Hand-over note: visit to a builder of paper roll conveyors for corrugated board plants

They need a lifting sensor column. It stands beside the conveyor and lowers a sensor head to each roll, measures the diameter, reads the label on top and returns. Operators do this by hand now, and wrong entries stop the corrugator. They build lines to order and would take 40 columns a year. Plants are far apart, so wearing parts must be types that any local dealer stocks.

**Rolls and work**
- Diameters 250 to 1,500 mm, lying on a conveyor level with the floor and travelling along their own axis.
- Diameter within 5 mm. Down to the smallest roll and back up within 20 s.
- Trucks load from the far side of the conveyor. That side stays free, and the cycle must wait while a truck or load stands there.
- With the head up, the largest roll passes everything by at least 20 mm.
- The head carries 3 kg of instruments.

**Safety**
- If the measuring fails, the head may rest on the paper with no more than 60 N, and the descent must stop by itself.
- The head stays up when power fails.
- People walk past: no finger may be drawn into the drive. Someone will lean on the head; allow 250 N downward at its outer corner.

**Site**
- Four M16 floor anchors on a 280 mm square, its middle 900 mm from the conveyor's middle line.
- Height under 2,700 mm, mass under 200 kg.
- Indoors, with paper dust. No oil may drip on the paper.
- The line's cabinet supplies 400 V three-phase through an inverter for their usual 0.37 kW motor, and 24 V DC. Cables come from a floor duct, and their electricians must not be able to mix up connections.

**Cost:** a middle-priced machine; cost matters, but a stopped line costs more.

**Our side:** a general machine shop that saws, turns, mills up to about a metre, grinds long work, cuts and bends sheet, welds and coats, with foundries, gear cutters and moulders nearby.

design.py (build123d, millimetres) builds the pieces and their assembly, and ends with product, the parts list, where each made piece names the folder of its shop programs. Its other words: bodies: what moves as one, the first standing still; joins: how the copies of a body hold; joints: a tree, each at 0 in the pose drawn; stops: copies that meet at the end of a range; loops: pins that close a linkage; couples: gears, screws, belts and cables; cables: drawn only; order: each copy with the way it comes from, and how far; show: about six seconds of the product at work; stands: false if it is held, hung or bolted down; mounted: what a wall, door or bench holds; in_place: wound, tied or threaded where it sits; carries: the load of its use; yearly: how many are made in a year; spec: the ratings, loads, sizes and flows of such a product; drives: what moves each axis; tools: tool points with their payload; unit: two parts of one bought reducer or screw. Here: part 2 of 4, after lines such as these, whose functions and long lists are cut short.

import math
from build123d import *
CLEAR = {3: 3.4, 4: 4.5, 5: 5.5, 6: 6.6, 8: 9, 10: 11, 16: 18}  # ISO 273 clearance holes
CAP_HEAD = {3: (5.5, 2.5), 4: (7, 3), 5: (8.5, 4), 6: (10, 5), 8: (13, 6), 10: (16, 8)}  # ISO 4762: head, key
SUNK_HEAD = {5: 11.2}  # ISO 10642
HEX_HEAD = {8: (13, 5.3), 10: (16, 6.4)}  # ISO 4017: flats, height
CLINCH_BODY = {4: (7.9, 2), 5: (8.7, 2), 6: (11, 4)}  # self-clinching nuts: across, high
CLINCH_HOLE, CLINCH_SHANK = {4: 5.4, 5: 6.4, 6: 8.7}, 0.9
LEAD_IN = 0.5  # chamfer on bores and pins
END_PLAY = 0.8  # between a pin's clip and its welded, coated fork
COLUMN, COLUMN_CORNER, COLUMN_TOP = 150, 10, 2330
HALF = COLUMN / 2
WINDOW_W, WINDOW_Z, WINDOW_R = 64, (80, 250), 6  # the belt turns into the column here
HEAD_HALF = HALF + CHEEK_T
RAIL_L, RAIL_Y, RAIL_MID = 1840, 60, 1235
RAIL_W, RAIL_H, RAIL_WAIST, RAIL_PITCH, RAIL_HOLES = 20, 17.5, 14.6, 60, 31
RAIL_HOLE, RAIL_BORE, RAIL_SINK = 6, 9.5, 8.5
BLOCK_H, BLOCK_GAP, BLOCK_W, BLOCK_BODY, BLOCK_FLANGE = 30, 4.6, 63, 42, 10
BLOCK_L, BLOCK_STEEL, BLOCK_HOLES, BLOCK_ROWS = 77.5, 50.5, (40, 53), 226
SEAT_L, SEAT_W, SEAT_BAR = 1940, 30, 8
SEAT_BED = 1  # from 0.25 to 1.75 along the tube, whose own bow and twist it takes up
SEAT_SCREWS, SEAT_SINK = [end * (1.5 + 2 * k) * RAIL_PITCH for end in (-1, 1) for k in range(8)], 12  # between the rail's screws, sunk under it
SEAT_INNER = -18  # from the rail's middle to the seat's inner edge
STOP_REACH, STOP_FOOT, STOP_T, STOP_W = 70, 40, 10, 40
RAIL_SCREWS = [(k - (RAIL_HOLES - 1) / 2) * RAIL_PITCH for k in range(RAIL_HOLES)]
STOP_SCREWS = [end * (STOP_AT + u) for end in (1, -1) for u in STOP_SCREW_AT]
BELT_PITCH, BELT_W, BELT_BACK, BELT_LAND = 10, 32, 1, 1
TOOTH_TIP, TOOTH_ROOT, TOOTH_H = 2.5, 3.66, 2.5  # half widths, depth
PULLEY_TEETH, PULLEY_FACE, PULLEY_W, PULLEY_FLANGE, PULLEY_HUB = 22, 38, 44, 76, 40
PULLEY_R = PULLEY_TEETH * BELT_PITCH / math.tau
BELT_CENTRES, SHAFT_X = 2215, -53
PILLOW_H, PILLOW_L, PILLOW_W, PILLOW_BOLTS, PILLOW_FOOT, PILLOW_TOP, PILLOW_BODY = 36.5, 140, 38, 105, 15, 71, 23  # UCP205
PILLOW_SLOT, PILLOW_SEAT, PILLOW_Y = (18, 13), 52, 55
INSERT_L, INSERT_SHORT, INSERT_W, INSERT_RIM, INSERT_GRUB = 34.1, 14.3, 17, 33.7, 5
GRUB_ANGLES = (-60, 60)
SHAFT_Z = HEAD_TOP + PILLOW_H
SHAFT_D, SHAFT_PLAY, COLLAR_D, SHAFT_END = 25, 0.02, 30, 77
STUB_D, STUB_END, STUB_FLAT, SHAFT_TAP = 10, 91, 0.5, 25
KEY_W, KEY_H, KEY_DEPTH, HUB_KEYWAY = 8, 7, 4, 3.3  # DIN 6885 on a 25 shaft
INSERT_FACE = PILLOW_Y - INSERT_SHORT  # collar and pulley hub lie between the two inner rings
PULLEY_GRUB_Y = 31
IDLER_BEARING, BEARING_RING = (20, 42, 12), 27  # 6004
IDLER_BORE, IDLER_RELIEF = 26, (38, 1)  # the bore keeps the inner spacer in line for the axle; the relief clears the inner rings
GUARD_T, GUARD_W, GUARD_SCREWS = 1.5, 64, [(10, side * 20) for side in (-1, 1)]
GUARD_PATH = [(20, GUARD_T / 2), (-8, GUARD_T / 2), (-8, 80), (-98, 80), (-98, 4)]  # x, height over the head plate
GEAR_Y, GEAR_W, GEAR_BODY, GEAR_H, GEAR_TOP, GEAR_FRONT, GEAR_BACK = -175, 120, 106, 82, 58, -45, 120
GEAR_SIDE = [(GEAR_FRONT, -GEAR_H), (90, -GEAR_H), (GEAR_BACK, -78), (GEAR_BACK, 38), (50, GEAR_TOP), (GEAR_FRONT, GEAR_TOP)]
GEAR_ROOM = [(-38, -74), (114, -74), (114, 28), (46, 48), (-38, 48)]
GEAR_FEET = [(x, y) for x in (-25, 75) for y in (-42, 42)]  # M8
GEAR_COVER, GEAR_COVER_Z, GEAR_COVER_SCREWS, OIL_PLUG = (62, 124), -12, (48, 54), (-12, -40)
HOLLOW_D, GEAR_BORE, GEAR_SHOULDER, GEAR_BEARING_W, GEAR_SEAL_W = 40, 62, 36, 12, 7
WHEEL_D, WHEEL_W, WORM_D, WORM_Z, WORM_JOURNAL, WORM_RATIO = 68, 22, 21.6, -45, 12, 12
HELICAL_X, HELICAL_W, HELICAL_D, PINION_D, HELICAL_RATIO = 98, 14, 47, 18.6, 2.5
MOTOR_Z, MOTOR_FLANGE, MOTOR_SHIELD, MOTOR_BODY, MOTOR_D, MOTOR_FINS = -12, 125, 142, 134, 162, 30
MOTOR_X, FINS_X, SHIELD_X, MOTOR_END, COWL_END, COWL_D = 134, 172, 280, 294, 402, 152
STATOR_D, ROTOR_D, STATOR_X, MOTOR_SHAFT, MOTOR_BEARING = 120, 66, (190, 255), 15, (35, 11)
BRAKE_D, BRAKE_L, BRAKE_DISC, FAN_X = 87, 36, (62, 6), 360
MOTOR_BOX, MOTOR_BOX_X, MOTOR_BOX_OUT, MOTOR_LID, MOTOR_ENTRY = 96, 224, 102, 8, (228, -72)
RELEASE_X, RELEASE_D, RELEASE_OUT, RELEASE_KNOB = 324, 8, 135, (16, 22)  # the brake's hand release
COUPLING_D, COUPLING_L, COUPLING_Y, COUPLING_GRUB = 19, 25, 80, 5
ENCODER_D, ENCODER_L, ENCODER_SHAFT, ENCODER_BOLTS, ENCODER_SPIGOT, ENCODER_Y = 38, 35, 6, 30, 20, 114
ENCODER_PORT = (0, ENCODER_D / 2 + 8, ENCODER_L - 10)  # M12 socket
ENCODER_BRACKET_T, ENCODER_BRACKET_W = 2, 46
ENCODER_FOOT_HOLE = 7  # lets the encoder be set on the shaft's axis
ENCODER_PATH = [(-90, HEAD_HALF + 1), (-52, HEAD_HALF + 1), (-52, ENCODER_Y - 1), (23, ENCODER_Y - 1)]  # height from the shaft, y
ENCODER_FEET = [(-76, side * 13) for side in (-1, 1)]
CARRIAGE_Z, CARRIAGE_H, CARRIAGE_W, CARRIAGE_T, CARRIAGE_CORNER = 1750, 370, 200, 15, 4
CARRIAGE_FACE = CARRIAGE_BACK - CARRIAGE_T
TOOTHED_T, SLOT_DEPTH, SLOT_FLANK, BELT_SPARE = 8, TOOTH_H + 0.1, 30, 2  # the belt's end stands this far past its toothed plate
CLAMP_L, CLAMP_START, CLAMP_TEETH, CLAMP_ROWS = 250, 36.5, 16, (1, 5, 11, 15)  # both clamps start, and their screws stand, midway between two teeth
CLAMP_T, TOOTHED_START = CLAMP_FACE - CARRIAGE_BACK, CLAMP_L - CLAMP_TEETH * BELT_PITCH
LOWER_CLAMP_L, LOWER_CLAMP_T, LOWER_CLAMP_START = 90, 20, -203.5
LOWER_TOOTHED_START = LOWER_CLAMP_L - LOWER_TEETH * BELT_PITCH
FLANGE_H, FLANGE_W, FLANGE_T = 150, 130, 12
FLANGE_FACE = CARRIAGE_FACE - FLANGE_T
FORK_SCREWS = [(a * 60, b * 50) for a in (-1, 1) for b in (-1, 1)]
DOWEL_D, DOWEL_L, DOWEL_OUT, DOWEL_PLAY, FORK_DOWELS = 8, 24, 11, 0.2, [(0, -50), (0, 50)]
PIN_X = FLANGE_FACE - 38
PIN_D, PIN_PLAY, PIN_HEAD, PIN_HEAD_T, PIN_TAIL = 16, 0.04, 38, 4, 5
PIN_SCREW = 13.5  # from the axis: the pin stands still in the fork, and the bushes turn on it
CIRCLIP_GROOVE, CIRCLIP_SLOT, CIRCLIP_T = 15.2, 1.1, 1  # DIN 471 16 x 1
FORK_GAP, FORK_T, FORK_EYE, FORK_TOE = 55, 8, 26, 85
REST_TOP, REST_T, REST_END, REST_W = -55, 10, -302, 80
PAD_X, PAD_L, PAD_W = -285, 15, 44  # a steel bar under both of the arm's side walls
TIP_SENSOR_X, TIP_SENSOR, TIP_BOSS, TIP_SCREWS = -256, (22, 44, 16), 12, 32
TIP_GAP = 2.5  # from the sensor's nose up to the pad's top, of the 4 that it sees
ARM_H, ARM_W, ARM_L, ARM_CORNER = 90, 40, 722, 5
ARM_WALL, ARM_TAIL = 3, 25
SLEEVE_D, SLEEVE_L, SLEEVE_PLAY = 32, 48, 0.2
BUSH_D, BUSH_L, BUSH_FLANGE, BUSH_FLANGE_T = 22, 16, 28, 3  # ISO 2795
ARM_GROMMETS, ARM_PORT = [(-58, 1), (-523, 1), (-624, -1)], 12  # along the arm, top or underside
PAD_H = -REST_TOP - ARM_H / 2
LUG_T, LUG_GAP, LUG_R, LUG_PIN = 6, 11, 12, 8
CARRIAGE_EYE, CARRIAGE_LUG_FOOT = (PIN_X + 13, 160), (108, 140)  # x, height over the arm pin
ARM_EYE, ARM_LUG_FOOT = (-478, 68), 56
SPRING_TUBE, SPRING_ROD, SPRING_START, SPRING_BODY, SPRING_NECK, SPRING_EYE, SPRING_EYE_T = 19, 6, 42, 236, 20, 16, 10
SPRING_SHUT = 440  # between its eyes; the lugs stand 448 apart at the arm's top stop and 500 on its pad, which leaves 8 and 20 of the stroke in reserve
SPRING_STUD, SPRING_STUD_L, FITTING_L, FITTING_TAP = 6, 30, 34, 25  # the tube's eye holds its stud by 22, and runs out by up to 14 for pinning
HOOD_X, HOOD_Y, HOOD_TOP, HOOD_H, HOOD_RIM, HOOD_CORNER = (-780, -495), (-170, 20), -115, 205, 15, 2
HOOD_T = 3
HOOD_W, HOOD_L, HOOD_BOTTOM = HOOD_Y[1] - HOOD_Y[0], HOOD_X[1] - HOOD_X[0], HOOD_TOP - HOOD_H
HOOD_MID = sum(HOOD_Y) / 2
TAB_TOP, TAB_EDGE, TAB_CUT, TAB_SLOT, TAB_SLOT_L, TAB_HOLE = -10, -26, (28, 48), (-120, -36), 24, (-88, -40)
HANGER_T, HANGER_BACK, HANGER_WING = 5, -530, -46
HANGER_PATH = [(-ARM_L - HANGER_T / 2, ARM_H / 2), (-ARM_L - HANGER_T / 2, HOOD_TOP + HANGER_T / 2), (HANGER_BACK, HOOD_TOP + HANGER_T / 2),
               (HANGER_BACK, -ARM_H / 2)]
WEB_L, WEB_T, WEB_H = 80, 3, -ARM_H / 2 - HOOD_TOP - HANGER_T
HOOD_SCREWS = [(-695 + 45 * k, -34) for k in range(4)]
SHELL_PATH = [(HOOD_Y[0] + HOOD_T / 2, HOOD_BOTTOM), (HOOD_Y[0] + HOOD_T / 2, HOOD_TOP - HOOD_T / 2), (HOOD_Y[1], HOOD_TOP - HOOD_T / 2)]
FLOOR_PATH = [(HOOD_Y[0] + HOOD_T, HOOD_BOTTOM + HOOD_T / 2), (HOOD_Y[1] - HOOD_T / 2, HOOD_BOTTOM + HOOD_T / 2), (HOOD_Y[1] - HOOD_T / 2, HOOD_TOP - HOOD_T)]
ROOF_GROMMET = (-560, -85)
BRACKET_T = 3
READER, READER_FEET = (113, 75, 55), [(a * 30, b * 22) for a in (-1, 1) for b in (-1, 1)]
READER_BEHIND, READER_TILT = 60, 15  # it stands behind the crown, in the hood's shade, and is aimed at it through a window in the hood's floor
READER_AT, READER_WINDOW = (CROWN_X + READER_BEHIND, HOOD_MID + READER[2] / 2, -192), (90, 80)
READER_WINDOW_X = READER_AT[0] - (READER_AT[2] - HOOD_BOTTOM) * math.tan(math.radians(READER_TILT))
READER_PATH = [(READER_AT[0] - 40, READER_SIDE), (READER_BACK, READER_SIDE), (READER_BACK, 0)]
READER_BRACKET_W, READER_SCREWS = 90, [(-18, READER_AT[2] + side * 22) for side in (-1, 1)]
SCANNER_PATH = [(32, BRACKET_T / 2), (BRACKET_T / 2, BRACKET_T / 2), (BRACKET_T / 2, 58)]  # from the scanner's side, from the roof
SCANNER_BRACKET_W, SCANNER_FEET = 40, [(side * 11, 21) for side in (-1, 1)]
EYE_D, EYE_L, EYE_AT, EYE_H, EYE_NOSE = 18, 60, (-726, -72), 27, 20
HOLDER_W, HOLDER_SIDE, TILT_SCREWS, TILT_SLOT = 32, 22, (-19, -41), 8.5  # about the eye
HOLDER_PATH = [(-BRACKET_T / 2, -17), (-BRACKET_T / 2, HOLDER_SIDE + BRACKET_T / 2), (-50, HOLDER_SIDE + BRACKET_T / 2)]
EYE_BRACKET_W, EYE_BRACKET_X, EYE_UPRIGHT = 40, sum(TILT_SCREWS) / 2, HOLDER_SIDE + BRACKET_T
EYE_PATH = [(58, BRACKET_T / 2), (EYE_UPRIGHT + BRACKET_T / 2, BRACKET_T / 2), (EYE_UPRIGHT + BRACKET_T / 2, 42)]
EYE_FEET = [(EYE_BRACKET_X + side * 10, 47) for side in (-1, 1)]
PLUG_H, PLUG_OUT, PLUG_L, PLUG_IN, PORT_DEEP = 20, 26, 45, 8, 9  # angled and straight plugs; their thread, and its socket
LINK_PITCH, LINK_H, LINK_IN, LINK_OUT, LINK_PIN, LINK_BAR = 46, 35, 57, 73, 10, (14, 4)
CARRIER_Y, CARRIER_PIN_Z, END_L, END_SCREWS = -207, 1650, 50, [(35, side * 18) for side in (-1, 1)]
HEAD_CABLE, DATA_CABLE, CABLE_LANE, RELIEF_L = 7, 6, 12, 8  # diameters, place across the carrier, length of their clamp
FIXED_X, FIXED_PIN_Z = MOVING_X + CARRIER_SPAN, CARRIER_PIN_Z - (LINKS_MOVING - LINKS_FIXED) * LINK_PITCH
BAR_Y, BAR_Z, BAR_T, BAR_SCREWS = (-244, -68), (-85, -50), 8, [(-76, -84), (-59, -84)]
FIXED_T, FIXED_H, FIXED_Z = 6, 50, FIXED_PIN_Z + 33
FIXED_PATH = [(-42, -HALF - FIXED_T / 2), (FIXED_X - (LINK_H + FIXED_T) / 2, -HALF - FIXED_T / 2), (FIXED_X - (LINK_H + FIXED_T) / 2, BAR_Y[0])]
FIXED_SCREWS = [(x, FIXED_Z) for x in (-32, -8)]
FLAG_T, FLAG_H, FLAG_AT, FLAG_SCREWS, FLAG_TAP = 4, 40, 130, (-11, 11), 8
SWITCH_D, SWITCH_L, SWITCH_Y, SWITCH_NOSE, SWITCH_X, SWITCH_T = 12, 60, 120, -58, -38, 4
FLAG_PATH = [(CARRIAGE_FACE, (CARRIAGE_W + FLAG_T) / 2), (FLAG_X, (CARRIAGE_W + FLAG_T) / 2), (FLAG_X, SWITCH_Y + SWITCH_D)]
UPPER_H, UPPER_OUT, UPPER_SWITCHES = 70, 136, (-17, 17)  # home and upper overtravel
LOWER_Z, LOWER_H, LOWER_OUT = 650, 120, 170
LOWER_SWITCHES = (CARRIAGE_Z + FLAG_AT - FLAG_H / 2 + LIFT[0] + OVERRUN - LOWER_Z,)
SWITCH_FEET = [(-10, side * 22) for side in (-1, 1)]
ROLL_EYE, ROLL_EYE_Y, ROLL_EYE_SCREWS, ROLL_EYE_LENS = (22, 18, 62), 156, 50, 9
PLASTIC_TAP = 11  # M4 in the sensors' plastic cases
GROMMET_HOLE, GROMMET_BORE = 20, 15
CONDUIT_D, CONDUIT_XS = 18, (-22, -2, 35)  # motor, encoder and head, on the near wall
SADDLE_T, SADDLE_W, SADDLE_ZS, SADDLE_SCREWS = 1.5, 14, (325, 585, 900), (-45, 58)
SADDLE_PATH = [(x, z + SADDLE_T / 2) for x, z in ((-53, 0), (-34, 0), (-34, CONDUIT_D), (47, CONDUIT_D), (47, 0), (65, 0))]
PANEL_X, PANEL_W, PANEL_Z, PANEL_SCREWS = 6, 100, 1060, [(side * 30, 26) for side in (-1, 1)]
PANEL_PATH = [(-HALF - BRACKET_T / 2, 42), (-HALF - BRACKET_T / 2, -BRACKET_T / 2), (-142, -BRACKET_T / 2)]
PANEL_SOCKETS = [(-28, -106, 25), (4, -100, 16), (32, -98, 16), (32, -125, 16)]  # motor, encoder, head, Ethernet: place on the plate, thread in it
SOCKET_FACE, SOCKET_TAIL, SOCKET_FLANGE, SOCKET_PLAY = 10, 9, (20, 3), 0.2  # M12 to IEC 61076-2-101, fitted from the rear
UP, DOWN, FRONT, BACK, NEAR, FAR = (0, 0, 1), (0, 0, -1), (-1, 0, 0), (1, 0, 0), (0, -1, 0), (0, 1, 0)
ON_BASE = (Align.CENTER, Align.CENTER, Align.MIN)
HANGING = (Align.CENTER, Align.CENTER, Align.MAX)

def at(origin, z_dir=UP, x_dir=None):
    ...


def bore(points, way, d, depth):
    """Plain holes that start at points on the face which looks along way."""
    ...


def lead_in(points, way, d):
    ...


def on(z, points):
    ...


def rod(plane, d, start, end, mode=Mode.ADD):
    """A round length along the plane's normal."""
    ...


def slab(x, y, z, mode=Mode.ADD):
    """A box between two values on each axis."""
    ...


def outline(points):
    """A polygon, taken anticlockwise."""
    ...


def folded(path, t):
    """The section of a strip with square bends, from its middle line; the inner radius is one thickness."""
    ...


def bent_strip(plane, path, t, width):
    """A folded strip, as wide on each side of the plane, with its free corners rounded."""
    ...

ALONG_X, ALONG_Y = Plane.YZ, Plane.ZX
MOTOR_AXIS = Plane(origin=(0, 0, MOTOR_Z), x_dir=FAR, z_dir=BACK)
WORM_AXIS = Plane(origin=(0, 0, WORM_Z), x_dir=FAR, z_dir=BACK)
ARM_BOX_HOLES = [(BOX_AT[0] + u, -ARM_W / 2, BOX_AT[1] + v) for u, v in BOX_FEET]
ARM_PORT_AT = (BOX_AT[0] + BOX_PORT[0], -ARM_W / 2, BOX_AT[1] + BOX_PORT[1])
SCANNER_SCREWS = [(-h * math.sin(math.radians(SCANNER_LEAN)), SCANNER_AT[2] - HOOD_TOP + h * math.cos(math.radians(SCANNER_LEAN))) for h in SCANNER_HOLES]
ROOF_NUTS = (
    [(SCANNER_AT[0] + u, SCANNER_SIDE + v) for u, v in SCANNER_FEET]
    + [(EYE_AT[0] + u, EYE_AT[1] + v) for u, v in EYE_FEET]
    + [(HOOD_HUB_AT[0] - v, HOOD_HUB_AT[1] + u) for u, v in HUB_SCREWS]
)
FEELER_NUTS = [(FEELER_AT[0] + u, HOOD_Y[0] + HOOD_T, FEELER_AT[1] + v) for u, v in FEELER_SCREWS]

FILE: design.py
def lug(eye, foot):
    """A gas spring's lug: its foot lies on the x axis."""
    with BuildPart() as plate:
        with BuildSketch():
            with BuildLine():
                flanks = []
                for x, side in zip(foot, (1, -1)):
                    reach = Vector(eye) - Vector(x, 0)
                    touch = reach.rotate(Axis.Z, side * math.degrees(math.asin(LUG_R / reach.length))) * math.sqrt(1 - (LUG_R / reach.length) ** 2)
                    flanks.append(Line((x, 0), Vector(x, 0) + touch))
                TangentArc(flanks[0] @ 1, flanks[1] @ 1, tangent=flanks[0] % 1)
                Line((foot[0], 0), (foot[1], 0))
            make_face()
        extrude(amount=LUG_T, dir=UP)
        bore([(*eye, LUG_T)], UP, LUG_PIN, LUG_T)
    return plate.part


CARRIAGE_LUG_EYE = (CARRIAGE_EYE[1], CARRIAGE_FACE - CARRIAGE_EYE[0])
ARM_LUG_EYE = (0, ARM_EYE[1] - ARM_H / 2)


def make_carriage_lug():
    return lug(CARRIAGE_LUG_EYE, CARRIAGE_LUG_FOOT)


def make_arm_lug():
    return lug(ARM_LUG_EYE, (-ARM_LUG_FOOT / 2, ARM_LUG_FOOT / 2))


def make_fork_flange():
    with BuildPart() as flange:
        with BuildSketch():
            RectangleRounded(FLANGE_H, FLANGE_W, WINDOW_R)
        extrude(amount=FLANGE_T)
        bore(on(FLANGE_T, FORK_SCREWS), UP, CLEAR[10], FLANGE_T)
        bore(on(FLANGE_T, FORK_DOWELS), UP, DOWEL_D + DOWEL_PLAY, FLANGE_T)
        lead_in(on(0, FORK_DOWELS), DOWN, DOWEL_D)
    return flange.part


def make_fork_cheek():
    """About the arm pin; the sloping edge runs from the eye down to the rest."""
    heel, toe = FLANGE_FACE - PIN_X, Vector(-FORK_TOE, REST_TOP + FORK_T)
    touch = toe.normalized().rotate(Axis.Z, -math.degrees(math.acos(FORK_EYE / toe.length))) * FORK_EYE
    with BuildPart() as plate:
        with BuildSketch():
            with BuildLine():
                Polyline((0, FORK_EYE), (heel, FORK_EYE), (heel, REST_TOP + FORK_T), (heel - FORK_T, REST_TOP), (-FORK_TOE, REST_TOP), toe, touch)
                RadiusArc(touch, (0, FORK_EYE), FORK_EYE)
            make_face()
        extrude(amount=FORK_T, dir=UP)
        bore([(0, 0, FORK_T)], UP, PIN_D, FORK_T)
        lead_in([(0, 0, FORK_T)], UP, PIN_D)
        bore([(0, -PIN_SCREW, FORK_T)], UP, 4, FORK_T)
    return plate.part


TIP_TAPS = [(TIP_SENSOR_X, side * TIP_SCREWS / 2) for side in (-1, 1)]


def make_arm_rest():
    with BuildPart() as rest:
        slab((REST_END, FLANGE_FACE), (-REST_W / 2, REST_W / 2), (0, REST_T))
        chamfer(rest.edges().filter_by(Axis.Z).group_by(Axis.X)[0], REST_W / 4)
        bore([(TIP_SENSOR_X, 0, REST_T)], UP, TIP_BOSS + 1, REST_T)
        bore(on(REST_T, TIP_TAPS), UP, 4, REST_T)
    return rest.part


def make_arm_pad():
    with BuildPart() as pad:
        Box(PAD_L, PAD_W, PAD_H, align=ON_BASE)
    return pad.part


BAR_TAPS = [(CARRIER_PIN_Z - CARRIAGE_Z + u, CARRIER_Y + v) for u, v in END_SCREWS]


def make_carrier_bar():
    with BuildPart() as bar:
        slab(BAR_Z, BAR_Y, (0, BAR_T))
        fillet(bar.edges().filter_by(Axis.Z), 2)
        bore(on(BAR_T, BAR_SCREWS), UP, CLEAR[6], BAR_T)
        bore(on(BAR_T, BAR_TAPS), UP, 5, BAR_T)
    return bar.part


# ================================================================ arm and hood, about the arm pin
def make_arm():
    with BuildPart() as arm:
        with BuildSketch(Plane.YZ.offset(-ARM_L)):
            RectangleRounded(ARM_W, ARM_H, ARM_CORNER)
            RectangleRounded(ARM_W - 2 * ARM_WALL, ARM_H - 2 * ARM_WALL, ARM_CORNER - ARM_WALL, mode=Mode.SUBTRACT)
        extrude(amount=ARM_L + ARM_TAIL)
        bore([(0, -ARM_W / 2, 0)], NEAR, SLEEVE_D, ARM_W)
        for x, side in ARM_GROMMETS:
            bore([(x, 0, side * ARM_H / 2)], (0, 0, side), GROMMET_HOLE, ARM_WALL)
        bore(ARM_BOX_HOLES, NEAR, 3, ARM_WALL)
        bore([ARM_PORT_AT], NEAR, ARM_PORT, ARM_WALL)
    return arm.part


def make_hood_hanger():
    """Its long leg caps the arm's end; the hood is screwed under its wing."""
    with BuildPart() as hanger:
        with BuildSketch(Plane.XZ):
            add(folded(HANGER_PATH, HANGER_T))
        extrude(amount=ARM_W / 2, both=True)
        slab((HANGER_PATH[1][0] + 2.5 * HANGER_T, HANGER_BACK - 2.5 * HANGER_T), (HANGER_WING, -ARM_W / 2), (HOOD_TOP, HOOD_TOP + HANGER_T))
        bore(on(HOOD_TOP + HANGER_T, HOOD_SCREWS), UP, CLEAR[6], HANGER_T)
    return hanger.part


def make_hanger_web():
    """One closes each side of the hanger under the arm's end, flush with the arm."""
    with BuildPart() as web:
        with BuildSketch() as shape:
            Rectangle(WEB_L, WEB_H, align=Align.MIN)
            fillet(shape.vertices().sort_by_distance((0, 0))[0], HANGER_T)
        extrude(amount=WEB_T)
    return web.part


def hood_half(path):
    with BuildPart() as half:
        with BuildSketch(Plane.YZ.offset(HOOD_X[0] + HOOD_T)):
            add(folded(path, HOOD_T))
        extrude(amount=HOOD_L - 2 * HOOD_T, dir=BACK)
    return half.part


def make_hood_shell():
    """Roof and near side."""
    with BuildPart() as shell:
        add(hood_half(SHELL_PATH))
        bore(on(HOOD_TOP, HOOD_SCREWS), UP, CLINCH_HOLE[6], HOOD_T)
        bore(on(HOOD_TOP, [ROOF_GROMMET]), UP, GROMMET_HOLE, HOOD_T)
        bore(on(HOOD_TOP, ROOF_NUTS), UP, CLINCH_HOLE[4], HOOD_T)
        bore(FEELER_NUTS, FAR, CLINCH_HOLE[4], HOOD_T)
    return shell.part


def make_hood_floor():
    """Floor and far side."""
    with BuildPart() as floor:
        add(hood_half(FLOOR_PATH))
        with BuildSketch(Plane.XY.offset(HOOD_BOTTOM)):
            with Locations((READER_WINDOW_X, HOOD_MID)):
                RectangleRounded(*READER_WINDOW, WINDOW_R)
        extrude(amount=HOOD_T, mode=Mode.SUBTRACT)
    return floor.part


def make_hood_back():
    """It rises over the roof as a guard for the plugs; x is the arm's y, and y its z."""
    with BuildPart() as back:
        with BuildSketch() as shape:
            outline([(HOOD_Y[0], HOOD_BOTTOM), (HOOD_Y[1], HOOD_BOTTOM), (HOOD_Y[1], HOOD_TOP), (TAB_EDGE, HOOD_TOP), (TAB_EDGE, TAB_TOP - TAB_CUT[1]),
                     (TAB_EDGE - TAB_CUT[0], TAB_TOP), (HOOD_Y[0], TAB_TOP)])
            fillet(shape.vertices(), HOOD_CORNER)
            with Locations(TAB_SLOT):
                SlotOverall(TAB_SLOT_L, CLEAR[6], rotation=90, mode=Mode.SUBTRACT)
            with Locations(TAB_HOLE, *READER_SCREWS):
                Circle(CLEAR[5] / 2, mode=Mode.SUBTRACT)
        extrude(amount=HOOD_T)
    return back.part


def make_hood_rim():
    with BuildPart() as rim:
        with BuildSketch():
            RectangleRounded(HOOD_W, HOOD_H, HOOD_CORNER)
            RectangleRounded(HOOD_W - 2 * HOOD_RIM, HOOD_H - 2 * HOOD_RIM, HOOD_CORNER, mode=Mode.SUBTRACT)
        extrude(amount=HOOD_T)
    return rim.part


# ================================================================ bent brackets
READER_SEAT = Plane(origin=READER_AT, x_dir=Vector(UP).rotate(Axis.Y, READER_TILT), z_dir=NEAR)
READER_HOLES = [READER_SEAT.from_local_coords((u, v, -BRACKET_T)) for u, v in READER_FEET]
READER_NUTS = [(HOOD_X[1] - HOOD_T - BRACKET_T, y, z) for y, z in READER_SCREWS]


def make_reader_bracket():
    with BuildPart() as bracket:
        add(bent_strip(Plane.XY.offset(READER_AT[2]), READER_PATH, BRACKET_T, READER_BRACKET_W))
        bore(READER_HOLES, FAR, CLEAR[4], BRACKET_T)
        bore(READER_NUTS, FRONT, CLINCH_HOLE[5], BRACKET_T)
    return bracket.part


def make_scanner_bracket():
    with BuildPart() as bracket:
        add(bent_strip(Plane.YZ, SCANNER_PATH, BRACKET_T, SCANNER_BRACKET_W))
        bore(on(BRACKET_T, SCANNER_FEET), UP, CLEAR[4], BRACKET_T)
        bore([(u, 0, v) for u, v in SCANNER_SCREWS], NEAR, CLEAR[4], BRACKET_T)
    return bracket.part


def make_eye_bracket():
    with BuildPart() as bracket:
        add(bent_strip(Plane.YZ.offset(EYE_BRACKET_X), EYE_PATH, BRACKET_T, EYE_BRACKET_W))
        bore(on(BRACKET_T, EYE_FEET), UP, CLEAR[4], BRACKET_T)
        with BuildSketch(Plane.XZ.offset(-EYE_UPRIGHT)):
            with Locations((TILT_SCREWS[0], EYE_H)):
                Circle(CLEAR[4] / 2)
            with Locations((TILT_SCREWS[1], EYE_H)):
                SlotOverall(TILT_SLOT, CLEAR[4], rotation=90)
        extrude(amount=-BRACKET_T, mode=Mode.SUBTRACT)
    return bracket.part


HOLDER_NUTS = [(x, HOLDER_SIDE, 0) for x in TILT_SCREWS]


def make_eye_holder():
    with BuildPart() as holder:
        add(bent_strip(Plane.XY, HOLDER_PATH, BRACKET_T, HOLDER_W))
        bore([(0, 0, 0)], BACK, EYE_D + 0.5, BRACKET_T)
        bore(HOLDER_NUTS, NEAR, CLINCH_HOLE[4], BRACKET_T)
    return holder.part


ENCODER_SCREWS = [(ENCODER_BOLTS / 2 * math.cos(math.radians(a)), ENCODER_BOLTS / 2 * math.sin(math.radians(a))) for a in (0, 120, 240)]


def make_encoder_bracket():
    """x is up from the shaft, y the product's y."""
    with BuildPart() as bracket:
        add(bent_strip(Plane.XY, ENCODER_PATH, ENCODER_BRACKET_T, ENCODER_BRACKET_W))
        bore([(u, HEAD_HALF, v) for u, v in ENCODER_FEET], NEAR, ENCODER_FOOT_HOLE, ENCODER_BRACKET_T)
        bore([(0, ENCODER_Y, 0)], FAR, ENCODER_SPIGOT + 0.3, ENCODER_BRACKET_T)
        bore([(u, ENCODER_Y, v) for u, v in ENCODER_SCREWS], FAR, CLEAR[3], ENCODER_BRACKET_T)
    return bracket.part


def make_pulley_guard():
    with BuildPart() as guard:
        add(bent_strip(Plane.XZ, GUARD_PATH, GUARD_T, GUARD_W))
        bore(on(GUARD_T, GUARD_SCREWS), UP, CLEAR[5], GUARD_T)
    return guard.part


FIXED_TAPS = [(FIXED_X - LINK_H / 2, CARRIER_Y + v, FIXED_PIN_Z + u - FIXED_Z) for u, v in END_SCREWS]


def make_carrier_bracket():
    with BuildPart() as bracket:
        add(bent_strip(Plane.XY, FIXED_PATH, FIXED_T, FIXED_H))
        bore([(x, -HALF, 0) for x, _ in FIXED_SCREWS], FAR, CLEAR[5], FIXED_T)
        bore(FIXED_TAPS, BACK, 5, FIXED_T)
    return bracket.part


def make_switch_flag():
    with BuildPart() as flag:
        add(bent_strip(Plane.XY, FLAG_PATH, FLAG_T, FLAG_H))
        bore([(CARRIAGE_FACE + CARRIAGE_T / 2, CARRIAGE_W / 2, z) for z in FLAG_SCREWS], NEAR, CLEAR[4], FLAG_T)
    return flag.part


def switch_path(reach):
    return [(5, HALF + SWITCH_T / 2), (SWITCH_X + SWITCH_T / 2, HALF + SWITCH_T / 2), (SWITCH_X + SWITCH_T / 2, reach)]


def switch_bracket(reach, height, switches, eye=False):
    with BuildPart() as bracket:
        add(bent_strip(Plane.XY, switch_path(reach), SWITCH_T, height))
        bore([(x, HALF, z) for x, z in SWITCH_FEET], NEAR, CLEAR[5], SWITCH_T)
        bore([(SWITCH_X, SWITCH_Y, z) for z in switches], FRONT, SWITCH_D + 0.5, SWITCH_T)
        if eye:
            bore([(SWITCH_X, ROLL_EYE_Y, 0)], FRONT, ROLL_EYE_LENS, SWITCH_T)
            bore([(SWITCH_X, ROLL_EYE_Y, side * ROLL_EYE_SCREWS / 2) for side in (-1, 1)], FRONT, CLEAR[4], SWITCH_T)
    return bracket.part


def make_upper_switch_bracket():
    return switch_bracket(UPPER_OUT, UPPER_H, UPPER_SWITCHES)


def make_lower_switch_bracket():
    return switch_bracket(LOWER_OUT, LOWER_H, LOWER_SWITCHES, eye=True)


def make_socket_plate():
    with BuildPart() as plate:
        add(bent_strip(Plane.YZ, PANEL_PATH, BRACKET_T, PANEL_W))
        bore([(x, -HALF, z) for x, z in PANEL_SCREWS], FAR, CLEAR[5], BRACKET_T)
        for x, y, d in PANEL_SOCKETS:
            bore([(x, y, 0)], UP, d + 2 * SOCKET_PLAY, BRACKET_T)
    return plate.part


def make_conduit_saddle():
    with BuildPart() as saddle:
        add(bent_strip(Plane.XZ, SADDLE_PATH, SADDLE_T, SADDLE_W))
        bore([(x, 0, SADDLE_T) for x in SADDLE_SCREWS], UP, CLEAR[4], SADDLE_T)
    return saddle.part


# ================================================================ bought: fasteners
def hexagon(flats, start, end, mode=Mode.ADD):
    with BuildSketch(Plane.XY.offset(start), mode=Mode.PRIVATE) as shape:
        RegularPolygon(flats / 2, 6, major_radius=False)
    extrude(shape.sketch, amount=end - start, mode=mode)


def make_cap_screw(d, length):
    head, key = CAP_HEAD[d]
    with BuildPart() as screw:
        rod(Plane.XY, head, 0, d)
        rod(Plane.XY, d, -length, 0)
        rims = screw.edges().filter_by(GeomType.CIRCLE).sort_by(Axis.Z)
        chamfer([rims[0], rims[-1]], d / 10)
        hexagon(key, 0.45 * d, d, Mode.SUBTRACT)
    return screw.part

def make_sunk_screw(d, length):
    with BuildPart() as screw:
        rod(Plane.XY, d, -length, 0)
        chamfer(screw.edges().filter_by(GeomType.CIRCLE).sort_by(Axis.Z)[0], d / 10)
        Cone(d / 2, SUNK_HEAD[d] / 2, (SUNK_HEAD[d] - d) / 2, align=HANGING)
        hexagon(0.6 * d, -0.4 * d, 0, Mode.SUBTRACT)
    return screw.part


def make_hex_bolt(d, length):
    with BuildPart() as bolt:
        rod(Plane.XY, d, -length, 0)
        chamfer(bolt.edges().filter_by(GeomType.CIRCLE).sort_by(Axis.Z)[0], 0.6)
        hexagon(HEX_HEAD[d][0], 0, HEX_HEAD[d][1])
    return bolt.part


def make_set_screw(d, length):
    with BuildPart() as screw:
        rod(Plane.XY, d, -length, 0)
        chamfer(screw.edges().filter_by(GeomType.CIRCLE).sort_by(Axis.Z)[0], d / 10)
        hexagon(d / 2, -0.4 * length, 0, Mode.SUBTRACT)
    return screw.part


def make_threaded_rod(d, length):
    with BuildPart() as stud:
        rod(Plane.XY, d, -length, 0)
        chamfer(stud.edges().filter_by(GeomType.CIRCLE).sort_by(Axis.Z)[0], 0.6)
    return stud.part


def make_nut(d, flats, height):
    with BuildPart() as nut:
        hexagon(flats, 0, height)
        Hole(d / 2)
    return nut.part


def make_clinch_nut(d):
    with BuildPart() as nut:
        rod(Plane.XY, CLINCH_BODY[d][0], 0, CLINCH_BODY[d][1])
        rod(Plane.XY, CLINCH_HOLE[d], -CLINCH_SHANK, 0)
        Hole(d / 2)
    return nut.part


def make_ring(inside, outside, thickness):
    with BuildPart() as ring:
        rod(Plane.XY, outside, 0, thickness)
        Hole(inside / 2)
    return ring.part


def make_dowel(d, length):
    with BuildPart() as dowel:
        rod(Plane.XY, d, 0, length)
        chamfer(dowel.edges().filter_by(GeomType.CIRCLE), 2 * LEAD_IN)
    return dowel.part


def make_key(length):
    with BuildPart() as key:
        with BuildSketch():
            SlotOverall(length, KEY_W)
        extrude(amount=KEY_H)
    return key.part


def make_clip(groove, outside, thickness, mouth):
    with BuildPart() as clip:
        add(make_ring(groove, outside, thickness))
        slab((0, outside), (-mouth / 2, mouth / 2), (0, thickness), Mode.SUBTRACT)
    return clip.part


def make_circlip():
    """DIN 471: it thins toward its two lugs."""
    inner = CIRCLIP_GROOVE / 2
    with BuildPart() as ring:
        with BuildSketch():
            with Locations((0, 0.4)):
                Circle(inner + 1.8)
            Rectangle(10, inner + 3.7, align=(Align.CENTER, Align.MAX))
            Circle(inner + 3.7, mode=Mode.INTERSECT)
            Circle(inner, mode=Mode.SUBTRACT)
            Rectangle(3.3, CIRCLIP_GROOVE, align=(Align.CENTER, Align.MAX), mode=Mode.SUBTRACT)
            with Locations((-3.3, -9), (3.3, -9)):  # for the pliers
                Circle(0.85, mode=Mode.SUBTRACT)
        extrude(amount=CIRCLIP_T)
    return ring.part


LUG_SPAN = LUG_GAP + 2 * LUG_T
SPRING_GROOVE = LUG_SPAN + END_PLAY


def make_spring_pin():
    with BuildPart() as pin:
        rod(Plane.XY, LUG_PIN + 4, -2, 0)
        rod(Plane.XY, LUG_PIN - 0.1, 0, SPRING_GROOVE)
        rod(Plane.XY, 6, SPRING_GROOVE, SPRING_GROOVE + 0.75)  # groove for a DIN 6799 clip
        rod(Plane.XY, LUG_PIN - 0.1, SPRING_GROOVE + 0.75, LUG_SPAN + 5)
        chamfer(pin.edges().filter_by(GeomType.CIRCLE).sort_by(Axis.Z)[-1], LEAD_IN)
    return pin.part


def make_buffer(d, height, stud):
    with BuildPart() as buffer:
        rod(Plane.XY, d, 0, height)
        fillet(buffer.edges().filter_by(GeomType.CIRCLE).sort_by(Axis.Z)[-1], d / 8)
        rod(Plane.XY, stud, -STOP_T + 1, 0)
    return buffer.part


def make_bush():
    with BuildPart() as bush:
        rod(Plane.XY, BUSH_FLANGE, 0, BUSH_FLANGE_T)
        rod(Plane.XY, BUSH_D + 0.04, BUSH_FLANGE_T - BUSH_L, 0)
        Hole(PIN_D / 2 + 0.01)
    return bush.part


# ================================================================ bought: guides, bearings, belt
def make_seat_bed():
    """The cured resin under a rail seat, on the column's wall and corner; foam plugs keep it from the threads."""
    with BuildPart() as bed:
        with BuildSketch(Plane.YZ):
            with Locations((SEAT_INNER, SEAT_BED)):
                Rectangle(SEAT_W, COLUMN_CORNER, align=(Align.MIN, Align.MAX))
            with Locations((-RAIL_Y, -HALF)):
                RectangleRounded(COLUMN, COLUMN, COLUMN_CORNER, mode=Mode.SUBTRACT)
        extrude(amount=SEAT_L / 2, both=True)
        bore([(u, 0, SEAT_BED) for u in SEAT_SCREWS + RAIL_SCREWS + STOP_SCREWS], UP, CLEAR[6], SEAT_BED)
    return bed.part


def rail_bar(length, play):
    w, waist, h = RAIL_W / 2 + play, RAIL_WAIST / 2 + play, RAIL_H
    with BuildPart() as bar:
        with BuildSketch(Plane.YZ):
            outline([(0, -play), (w, -play), (w, h * 0.45), (waist, h * 0.58), (waist, h * 0.68), (w, h * 0.8), (w, h * 0.95 + play), (w - h * 0.05, h + play),
                     (0, h + play)])
            mirror(about=Plane.YZ)
        extrude(amount=length / 2, both=True)
    return bar.part


def make_rail():
    with BuildPart() as rail:
        add(rail_bar(RAIL_L, 0))
        with Locations(*[(u, 0, RAIL_H) for u in RAIL_SCREWS]):
            CounterBoreHole(RAIL_HOLE / 2, RAIL_BORE / 2, RAIL_SINK)
    return rail.part


BLOCK_TAPS = [(a * BLOCK_HOLES[0] / 2, b * BLOCK_HOLES[1] / 2, BLOCK_H) for a in (-1, 1) for b in (-1, 1)]


def make_rail_block():
    with BuildPart() as block:
        with Locations((0, 0, BLOCK_H)):
            Box(BLOCK_STEEL, BLOCK_BODY, BLOCK_H - BLOCK_GAP, align=HANGING)
            Box(BLOCK_STEEL, BLOCK_W, BLOCK_FLANGE, align=HANGING)
        with Locations((0, 0, BLOCK_GAP)):  # end caps with their wipers
            Box(BLOCK_L, BLOCK_BODY - 1, BLOCK_H - BLOCK_GAP - 1, align=ON_BASE)
        add(rail_bar(BLOCK_L, 0.1), mode=Mode.SUBTRACT)
        bore(BLOCK_TAPS, UP, 6, BLOCK_FLANGE)
    return block.part


def make_pillow_housing():
    hub = PILLOW_TOP - PILLOW_H
    with BuildPart() as housing:
        with BuildSketch():
            RectangleRounded(PILLOW_L, PILLOW_W, 0.3 * PILLOW_W)
            with GridLocations(PILLOW_BOLTS, 1, 2, 1):
                SlotOverall(*PILLOW_SLOT, mode=Mode.SUBTRACT)
        extrude(amount=PILLOW_FOOT)
        with BuildSketch(Plane.XZ):
            with Locations((0, PILLOW_H)):
                Circle(hub)
            outline([(-1.12 * hub, PILLOW_FOOT / 2), (1.12 * hub, PILLOW_FOOT / 2), (hub, PILLOW_H), (-hub, PILLOW_H)])
        extrude(amount=PILLOW_BODY / 2, both=True)
        with Locations(Pos(0, 0, PILLOW_H) * Rot(0, 40, 0)):  # grease nipple
            Cylinder(3.5, hub + 3, align=ON_BASE)
            Cylinder(2.2, hub + 7, align=ON_BASE)
        with Locations((0, 0, PILLOW_H)):
            Sphere(PILLOW_SEAT / 2 + 0.05, mode=Mode.SUBTRACT)
    return housing.part


def make_pillow_outer_ring():
    with BuildPart() as ring:
        Sphere(PILLOW_SEAT / 2)
        Cylinder(PILLOW_SEAT, INSERT_W, mode=Mode.INTERSECT)
        Hole(INSERT_RIM / 2 + 0.05)
    return ring.part


INSERT_GRUBS = [Vector(math.cos(math.radians(a)), math.sin(math.radians(a)), 0) for a in GRUB_ANGLES]
INSERT_GRUB_AT = Vector(0, 0, INSERT_L - INSERT_SHORT - INSERT_GRUB)


def make_pillow_inner_ring():
    with BuildPart() as ring:
        rod(Plane.XY, INSERT_RIM, -INSERT_SHORT, INSERT_L - INSERT_SHORT)
        Hole(SHAFT_D / 2)
        chamfer(ring.edges().filter_by(GeomType.CIRCLE), LEAD_IN)
        for way in INSERT_GRUBS:
            bore([INSERT_GRUB_AT + way * INSERT_RIM / 2], way, 6, INSERT_RIM / 2)
    return ring.part


def tooth(play):
    """A belt tooth, or the gap that takes it: along the belt, and outward from the land."""
    return [(-TOOTH_ROOT - play, 0), (-TOOTH_TIP - play, -TOOTH_H - play), (TOOTH_TIP + play, -TOOTH_H - play), (TOOTH_ROOT + play, 0)]


def pulley_body():
    with BuildPart() as pulley:
        with BuildSketch():
            Circle(PULLEY_R - BELT_LAND - 0.08)
            with PolarLocations(PULLEY_R - BELT_LAND, PULLEY_TEETH):
                Polygon(*[(h, u) for u, h in tooth(0.2)][::-1], align=None, mode=Mode.SUBTRACT)
        extrude(amount=PULLEY_FACE / 2, both=True)
        rod(Plane.XY, PULLEY_FLANGE, PULLEY_FACE / 2, PULLEY_W / 2)
        rod(Plane.XY, PULLEY_FLANGE, -PULLEY_W / 2, -PULLEY_FACE / 2)
    return pulley.part


def make_drive_pulley():
    with BuildPart() as pulley:
        add(pulley_body())
        rod(Plane.XY, PULLEY_HUB, PULLEY_W / 2, INSERT_FACE)
        Hole(SHAFT_D / 2)
        lead_in([(0, 0, -PULLEY_W / 2)], DOWN, SHAFT_D)
        slab((0, SHAFT_D / 2 + HUB_KEYWAY), (-KEY_W / 2, KEY_W / 2), (-PULLEY_W / 2, INSERT_FACE), Mode.SUBTRACT)
        bore([(0, PULLEY_HUB / 2, PULLEY_GRUB_Y)], FAR, 6, PULLEY_HUB / 2)
    return pulley.part


def make_idler_pulley():
    with BuildPart() as pulley:
        add(pulley_body())
        Hole(IDLER_BORE / 2)
        for way in (UP, DOWN):
            bore([Vector(way) * PULLEY_W / 2], way, IDLER_RELIEF[0], IDLER_BEARING[2] + IDLER_RELIEF[1])
            bore([Vector(way) * PULLEY_W / 2], way, IDLER_BEARING[1] - 0.02, IDLER_BEARING[2])  # N7
            lead_in([Vector(way) * PULLEY_W / 2], way, IDLER_BEARING[1])
    return pulley.part


BELT_TEETH = 2 * BELT_CENTRES // BELT_PITCH + PULLEY_TEETH


def belt_point(s, h):
    """s along the loop from the top of the front run, h outside the pitch line; the drive pulley is at the origin."""
    wrap, r = math.pi * PULLEY_R, PULLEY_R + h
    s %= 2 * (BELT_CENTRES + wrap)
    if s < BELT_CENTRES:
        return -r, -s
    if s < BELT_CENTRES + wrap:
        turn = (s - BELT_CENTRES) / PULLEY_R
        return -r * math.cos(turn), -BELT_CENTRES - r * math.sin(turn)
    if s < 2 * BELT_CENTRES + wrap:
        return r, s - 2 * BELT_CENTRES - wrap
    turn = (s - 2 * BELT_CENTRES - wrap) / PULLEY_R
    return r * math.cos(turn), r * math.sin(turn)


def make_belt():
    inside = Wire.make_polygon([belt_point(k * BELT_PITCH + u, h - BELT_LAND) for k in range(BELT_TEETH) for u, h in tooth(0)])
    with BuildSketch() as back:
        with Locations((0, -BELT_CENTRES / 2)):
            SlotCenterToCenter(BELT_CENTRES, 2 * (PULLEY_R + BELT_BACK), rotation=90)
    with BuildPart() as belt:
        extrude(Face(back.wire(), [inside]), amount=BELT_W, dir=UP)
        top, bottom = [CARRIAGE_Z - SHAFT_Z + u for u in (CLAMP_START + TOOTHED_START - BELT_SPARE, LOWER_CLAMP_START - LOWER_TOOTHED_START + BELT_SPARE)]
        band = -HALF - SHAFT_X - 2.5
        slab((-PULLEY_R - BELT_BACK, band + 1), (bottom - 1, top + 1), (0, BELT_W))
        slab((-2 * PULLEY_R, band), (bottom, top), (0, BELT_W), Mode.SUBTRACT)
    return belt.part


# ================================================================ bought: gear motor; its teeth are left plain
def make_gearbox_case():
    with BuildPart() as case:
        with BuildSketch(Plane.XZ) as side:
            outline(GEAR_SIDE)
            fillet(side.vertices(), 8)
        extrude(amount=GEAR_BODY / 2, both=True)
        fillet([e for face in case.faces().filter_by(Axis.Y) for e in face.edges()], 4)
        for way in (-1, 1):  # foot rails up the front and along the top and underside
            rail = (way * (GEAR_W / 2 - 2), way * (GEAR_W / 2 - 26))
            slab((GEAR_FRONT - 3, GEAR_FRONT + 14), rail, (-GEAR_H, GEAR_TOP + 3))
            slab((GEAR_FRONT, 40), rail, (GEAR_TOP - 10, GEAR_TOP + 3))
            slab((GEAR_FRONT, 90), rail, (-GEAR_H, -GEAR_H + 15))
        rod(ALONG_Y, GEAR_BORE + 12, -GEAR_W / 2 + 1, GEAR_W / 2 - 1)
        rod(MOTOR_AXIS, MOTOR_FLANGE, GEAR_BACK - 2, MOTOR_X)
        cover = Plane(origin=(GEAR_FRONT, 0, GEAR_COVER_Z), x_dir=FAR, z_dir=FRONT)  # the front cover, with its screws and the oil plug
        with BuildSketch(cover):
            RectangleRounded(*GEAR_COVER, 6)
        extrude(amount=2)
        with BuildSketch(cover.offset(2)):
            with GridLocations(*GEAR_COVER_SCREWS, 2, 3):
                RegularPolygon(4, 6, major_radius=False)
            with Locations((OIL_PLUG[0], GEAR_COVER_Z - OIL_PLUG[1])):
                RegularPolygon(7, 6, major_radius=False)
        extrude(amount=3.5)
        bore([(GEAR_FRONT - 3, y, z) for _, y in GEAR_FEET[:2] for z in (20 - GEAR_H, GEAR_TOP - 10)], FRONT, 8, 13)  # for mounting on its face
        with Locations(at((20, 0, GEAR_TOP))):  # breather
            Cylinder(7, 8, align=ON_BASE)
        with BuildSketch(Plane.XZ):
            outline(GEAR_ROOM)
        extrude(amount=GEAR_SHOULDER, both=True, mode=Mode.SUBTRACT)
        slab((70, 82), (-GEAR_SHOULDER, GEAR_SHOULDER), (-75, -28))  # wall for the worm's second bearing
        rod(ALONG_Y, GEAR_BORE, -GEAR_W, GEAR_W, Mode.SUBTRACT)
        rod(WORM_AXIS, WORM_JOURNAL + 0.1, GEAR_FRONT + 1, HELICAL_X, Mode.SUBTRACT)
        rod(MOTOR_AXIS, MOTOR_BEARING[0], HELICAL_X + HELICAL_W, MOTOR_X, Mode.SUBTRACT)
        bore(on(-GEAR_H, GEAR_FEET), DOWN, 8, 13)
    return case.part


def make_gearbox_seal():
    """Rotary shaft seal 40 x 62 x 7; its sprung lip faces the oil, at z = 0."""
    lip, rim = HOLLOW_D / 2, GEAR_BORE / 2
    with BuildPart() as seal:
        with BuildSketch(Plane.XZ):
            outline([(rim, 0), (rim, GEAR_SEAL_W), (lip + 1.5, GEAR_SEAL_W), (lip + 1.5, 5), (lip - 0.3, 2), (lip + 1.5, 0.4), (lip + 2.5, 0.4), (lip + 2.5, 5),
                     (rim - 3, 5), (rim - 3, 0)])
        revolve(axis=Axis.Z)
    return seal.part


def make_worm_wheel():
    """Bronze wheel on the hollow output shaft."""
    with BuildPart() as wheel:
        rod(ALONG_Y, HOLLOW_D, -GEAR_W / 2, GEAR_W / 2)
        rod(ALONG_Y, HOLLOW_D + 6, -GEAR_SHOULDER + 0.1, GEAR_SHOULDER - 0.1)
        rod(ALONG_Y, WHEEL_D, -WHEEL_W / 2, WHEEL_W / 2)
        rod(ALONG_Y, SHAFT_D, -GEAR_W, GEAR_W, Mode.SUBTRACT)
        lead_in([(0, GEAR_W / 2, 0)], FAR, SHAFT_D)
        slab((-KEY_W / 2, KEY_W / 2), (-GEAR_W, GEAR_W), (0, SHAFT_D / 2 + HUB_KEYWAY), Mode.SUBTRACT)
    return wheel.part


def make_worm_shaft():
    with BuildPart() as worm:
        rod(WORM_AXIS, WORM_JOURNAL, GEAR_FRONT + 1.1, HELICAL_X)
        rod(WORM_AXIS, WORM_D, -24, 24)
        rod(WORM_AXIS, WORM_JOURNAL + 4, 24, 69.9)
        rod(WORM_AXIS, HELICAL_D, HELICAL_X, HELICAL_X + HELICAL_W)
    return worm.part


MOTOR_OUTLET = (*MOTOR_ENTRY, MOTOR_Z - MOTOR_BOX / 2 - 14)


def make_motor_housing():
    with BuildPart() as housing:
        with BuildSketch(MOTOR_AXIS.offset(FINS_X)):
            Circle(MOTOR_BODY / 2)
            with PolarLocations((MOTOR_BODY + MOTOR_D) / 4 - 1, MOTOR_FINS):
                Rectangle((MOTOR_D - MOTOR_BODY) / 2 + 2, 3)
        extrude(amount=SHIELD_X - FINS_X)
        rod(MOTOR_AXIS, MOTOR_FLANGE, MOTOR_X, MOTOR_X + 12)
        rod(MOTOR_AXIS, MOTOR_SHIELD, MOTOR_X + 12, FINS_X - 8)
        rod(MOTOR_AXIS, MOTOR_D - 4, FINS_X - 8, FINS_X)
        rod(MOTOR_AXIS, MOTOR_D - 2, SHIELD_X, MOTOR_END)
        lid = Plane(origin=(MOTOR_BOX_X, MOTOR_LID - MOTOR_BOX_OUT, MOTOR_Z), x_dir=BACK, z_dir=NEAR)
        with BuildSketch(lid):  # terminal box
            RectangleRounded(MOTOR_BOX - 3, MOTOR_BOX - 3, 10)
        extrude(amount=MOTOR_LID - MOTOR_BOX_OUT + MOTOR_BODY / 3)
        with BuildSketch(lid):
            RectangleRounded(MOTOR_BOX, MOTOR_BOX, 11)
        extrude(amount=MOTOR_LID)
        fillet(housing.edges().group_by(Axis.Y)[0], 4)
        with Locations(lid.offset(MOTOR_LID)), GridLocations(MOTOR_BOX - 22, MOTOR_BOX - 22, 2, 2):  # the lid's screws
            Cylinder(4, 2.5, align=ON_BASE)
        rod(Plane(origin=MOTOR_OUTLET), CONDUIT_D + 8, 0, 18)  # conduit fitting
        rod(MOTOR_AXIS, STATOR_D, MOTOR_X + 24, SHIELD_X, Mode.SUBTRACT)
        rod(MOTOR_AXIS, MOTOR_BEARING[0], MOTOR_X, MOTOR_END, Mode.SUBTRACT)
    return housing.part


def make_motor_stator():
    with BuildPart() as stator:
        rod(MOTOR_AXIS, STATOR_D, *STATOR_X)
        rod(MOTOR_AXIS, STATOR_D - 16, STATOR_X[0] - 20, STATOR_X[1] + 20)  # end windings
        rod(MOTOR_AXIS, ROTOR_D + 0.6, MOTOR_X, MOTOR_END, Mode.SUBTRACT)
    return stator.part


def make_motor_rotor():
    """Pinion, cage, brake disc and fan on one shaft."""
    with BuildPart() as rotor:
        rod(MOTOR_AXIS, MOTOR_SHAFT, HELICAL_X, FAN_X + 24)
        rod(MOTOR_AXIS, PINION_D, HELICAL_X, HELICAL_X + HELICAL_W)
        rod(MOTOR_AXIS, MOTOR_SHAFT + 5, MOTOR_X + MOTOR_BEARING[1] + 0.1, MOTOR_END - MOTOR_BEARING[1] - 0.1)
        rod(MOTOR_AXIS, ROTOR_D, *STATOR_X)
        rod(MOTOR_AXIS, BRAKE_DISC[0], MOTOR_END + 0.1, MOTOR_END + BRAKE_DISC[1])
        with BuildSketch(MOTOR_AXIS.offset(FAN_X)):
            Circle(16)
            with PolarLocations(38, 7):
                Rectangle(50, 3)
        extrude(amount=24)
    return rotor.part


def make_motor_brake():
    with BuildPart() as brake:
        rod(MOTOR_AXIS, BRAKE_D, MOTOR_END, MOTOR_END + BRAKE_L)
        lever = Plane(origin=(RELEASE_X, 0, MOTOR_Z), z_dir=NEAR)
        rod(lever, RELEASE_D, 0, RELEASE_OUT - 2)
        rod(lever, RELEASE_KNOB[0], RELEASE_OUT - RELEASE_KNOB[1], RELEASE_OUT)
        fillet(brake.edges().filter_by(GeomType.CIRCLE).sort_by(Axis.Y)[0], 5)
        rod(MOTOR_AXIS, BRAKE_DISC[0] + 4, MOTOR_END, MOTOR_END + BRAKE_DISC[1] + 0.1, Mode.SUBTRACT)
        rod(MOTOR_AXIS, MOTOR_SHAFT + 10, MOTOR_END, COWL_END, Mode.SUBTRACT)
    return brake.part


def make_motor_cowl():
    with BuildPart() as cowl:
        rod(MOTOR_AXIS, COWL_D, MOTOR_END, COWL_END)
        fillet(cowl.edges().filter_by(GeomType.CIRCLE).sort_by(Axis.X)[-1], 14)
        offset(amount=-1.5, openings=cowl.faces().sort_by(Axis.X)[0])
        with BuildSketch(MOTOR_AXIS.offset(COWL_END)):  # air grille
            for r in (54, 42, 30, 18):
                Circle(r + 3.5)
                Circle(r - 3.5, mode=Mode.SUBTRACT)
            with PolarLocations(0, 3):
                Rectangle(COWL_D, 6, mode=Mode.SUBTRACT)
        extrude(amount=-2, mode=Mode.SUBTRACT)
        with BuildSketch(Plane.XZ):  # slot for the brake's lever
            with Locations((MOTOR_END, MOTOR_Z)):
                SlotOverall(2 * (RELEASE_X - MOTOR_END + 2 * RELEASE_D), RELEASE_D + 2)
        extrude(amount=COWL_D, mode=Mode.SUBTRACT)
    return cowl.part


# ================================================================ bought: gas spring, cable carrier
def spring_eye(neck):
    Cylinder(SPRING_EYE / 2, SPRING_EYE_T)
    slab((0, neck), (-6, 6), (-SPRING_EYE_T / 2, SPRING_EYE_T / 2))
    bore([(0, 0, SPRING_EYE_T / 2)], UP, LUG_PIN + 0.1, SPRING_EYE_T)


def make_spring_fitting():
    with BuildPart() as fitting:
        spring_eye(FITTING_L)
        bore([(FITTING_L, 0, 0)], BACK, SPRING_STUD, FITTING_TAP)
    return fitting.part


def make_spring_tube():
    with BuildPart() as tube:
        rod(ALONG_X, SPRING_TUBE, SPRING_START, SPRING_START + SPRING_BODY)
        fillet(tube.edges().filter_by(GeomType.CIRCLE), 2.5)
        rod(ALONG_X, SPRING_ROD + 0.2, SPRING_START + 6, SPRING_START + SPRING_BODY, Mode.SUBTRACT)
        rod(ALONG_X, SPRING_STUD, SPRING_START - SPRING_STUD_L, SPRING_START)
    return tube.part


def make_spring_rod():
    with BuildPart() as piston:
        rod(ALONG_X, SPRING_ROD, SPRING_START + 8 - SPRING_SHUT, -SPRING_NECK)
        spring_eye(-SPRING_NECK)
    return piston.part


LINK_SPLIT, LINK_NECK = (LINK_IN + LINK_OUT) / 4, LINK_H / 2 + 1


def link_half(x, way, pin):
    """A link's two side plates round the joint at x: the inner pair carries the pins, the outer pair the sockets."""
    axis = Plane(origin=(x, 0, 0), x_dir=UP, z_dir=FAR)
    for side in (-1, 1):
        inner, outer = sorted((side * LINK_IN / 2, side * (LINK_SPLIT - 0.2))), sorted((side * (LINK_SPLIT + 0.2), side * LINK_OUT / 2))
        rod(axis, LINK_H, *(inner if pin else outer))
        slab((x, x + way * LINK_NECK), inner if pin else outer, (-LINK_H / 2, LINK_H / 2))
        if pin:
            rod(axis, LINK_PIN, *sorted((side * LINK_IN / 2, side * LINK_OUT / 2)))
        else:
            rod(axis, LINK_PIN + 0.3, *outer, Mode.SUBTRACT)


def link_walls(span):
    for side in (-1, 1):
        slab(span, (side * LINK_IN / 2, side * LINK_OUT / 2), (-LINK_H / 2, LINK_H / 2))


def make_carrier_link():
    with BuildPart() as link:
        link_walls((LINK_NECK, LINK_PITCH - LINK_NECK))
        link_half(0, 1, pin=True)
        link_half(LINK_PITCH, -1, pin=False)
        with Locations(*[(LINK_PITCH / 2, 0, side * (LINK_H - LINK_BAR[1]) / 2) for side in (-1, 1)]):
            Box(LINK_BAR[0], LINK_IN, LINK_BAR[1])
    return link.part


def carrier_end(way):
    """way 1: the pin end, on the carriage; -1: the socket end, on the column."""
    with BuildPart() as end:
        link_walls((way * LINK_NECK, way * END_L))
        link_half(0, way, pin=way > 0)
        slab((way * LINK_NECK, way * END_L), (-LINK_IN / 2, LINK_IN / 2), (way * (LINK_H / 2 - LINK_BAR[1]), way * LINK_H / 2))
        bore([(way * u, v, way * LINK_H / 2) for u, v in END_SCREWS], (0, 0, way), CLEAR[5], LINK_BAR[1])
        slab((way * (END_L - RELIEF_L), way * END_L), (-LINK_IN / 2, LINK_IN / 2), (-way * HEAD_CABLE, way * LINK_H / 2))  # strain relief, drawn shut on both cables
        for d, side in ((HEAD_CABLE, 1), (DATA_CABLE, -1)):
            bore([(way * END_L, side * CABLE_LANE, 0)], (way, 0, 0), d, RELIEF_L)
    return end.part


def make_carrier_moving_end():
    return carrier_end(1)


def make_carrier_fixed_end():
    return carrier_end(-1)


# ================================================================ bought: sensors and wiring
def make_encoder():
    with BuildPart() as encoder:
        rod(Plane.XY, ENCODER_D, 0, ENCODER_L)
        chamfer(encoder.edges().filter_by(GeomType.CIRCLE).sort_by(Axis.Z)[-1], 2)
        rod(Plane.XY, ENCODER_SPIGOT, -4, 0)
        rod(Plane(origin=ENCODER_PORT, z_dir=NEAR), 16, 0, ENCODER_PORT[1])
        bore([ENCODER_PORT], FAR, 12, PORT_DEEP)
        rod(Plane.XY, ENCODER_SHAFT + 0.1, -4, 20, Mode.SUBTRACT)
        bore(on(0, ENCODER_SCREWS), DOWN, 3, 7)
    return encoder.part


def make_encoder_shaft():
    with BuildPart() as shaft:
        rod(Plane.XY, ENCODER_SHAFT, -19, 19.9)
    return shaft.part


COUPLING_GRUBS = [(COUPLING_GRUB, STUB_D / 2 - STUB_FLAT), (COUPLING_L - COUPLING_GRUB, ENCODER_SHAFT / 2)]  # place, radius that the tip bears on


def make_coupling():
    with BuildPart() as coupling:
        rod(Plane.XY, COUPLING_D, 0, COUPLING_L)
        chamfer(coupling.edges().filter_by(GeomType.CIRCLE), LEAD_IN)
        Hole(ENCODER_SHAFT / 2)
        bore([(0, 0, 0)], DOWN, STUB_D, COUPLING_L / 2)
        bore([(COUPLING_D / 2, 0, z) for z, _ in COUPLING_GRUBS], BACK, 4, COUPLING_D / 2)
        for z, side in ((10.5, 1), (14, -1)):  # the flexing cuts
            slab((-COUPLING_D, COUPLING_D), (-side * 3, side * COUPLING_D), (z, z + 0.8), Mode.SUBTRACT)
    return coupling.part


def make_barrel_sensor(d, length):
    with BuildPart() as sensor:
        rod(Plane.XY, d, 0, length - 8)
        chamfer(sensor.edges().filter_by(GeomType.CIRCLE).sort_by(Axis.Z)[0], LEAD_IN)
        rod(Plane.XY, d - 3, length - 8, length)
        bore([(0, 0, 0)], DOWN, d - 4, 0.5)
    return sensor.part


def make_roll_eye():
    with BuildPart() as eye:
        Box(*ROLL_EYE, align=(Align.MIN, Align.CENTER, Align.CENTER))
        fillet(eye.edges().filter_by(Axis.X), 2)
        bore([(0, 0, 0)], FRONT, ROLL_EYE_LENS - 1, 1)
        bore([(0, 0, side * ROLL_EYE_SCREWS / 2) for side in (-1, 1)], FRONT, 4, PLASTIC_TAP)
    return eye.part


TIP_PORT = (-TIP_SENSOR[0] / 2, 0, -TIP_SENSOR[2] / 2)


def make_tip_sensor():
    with BuildPart() as sensor:
        Box(*TIP_SENSOR, align=HANGING)
        fillet(sensor.edges().filter_by(Axis.Z), 4)
        rod(Plane.XY, TIP_BOSS, 0, REST_T + PAD_H - TIP_GAP)
        bore([TIP_PORT], FRONT, 12, PORT_DEEP)
        bore([(0, side * TIP_SCREWS / 2, 0) for side in (-1, 1)], UP, CLEAR[4], TIP_SENSOR[2])
    return sensor.part
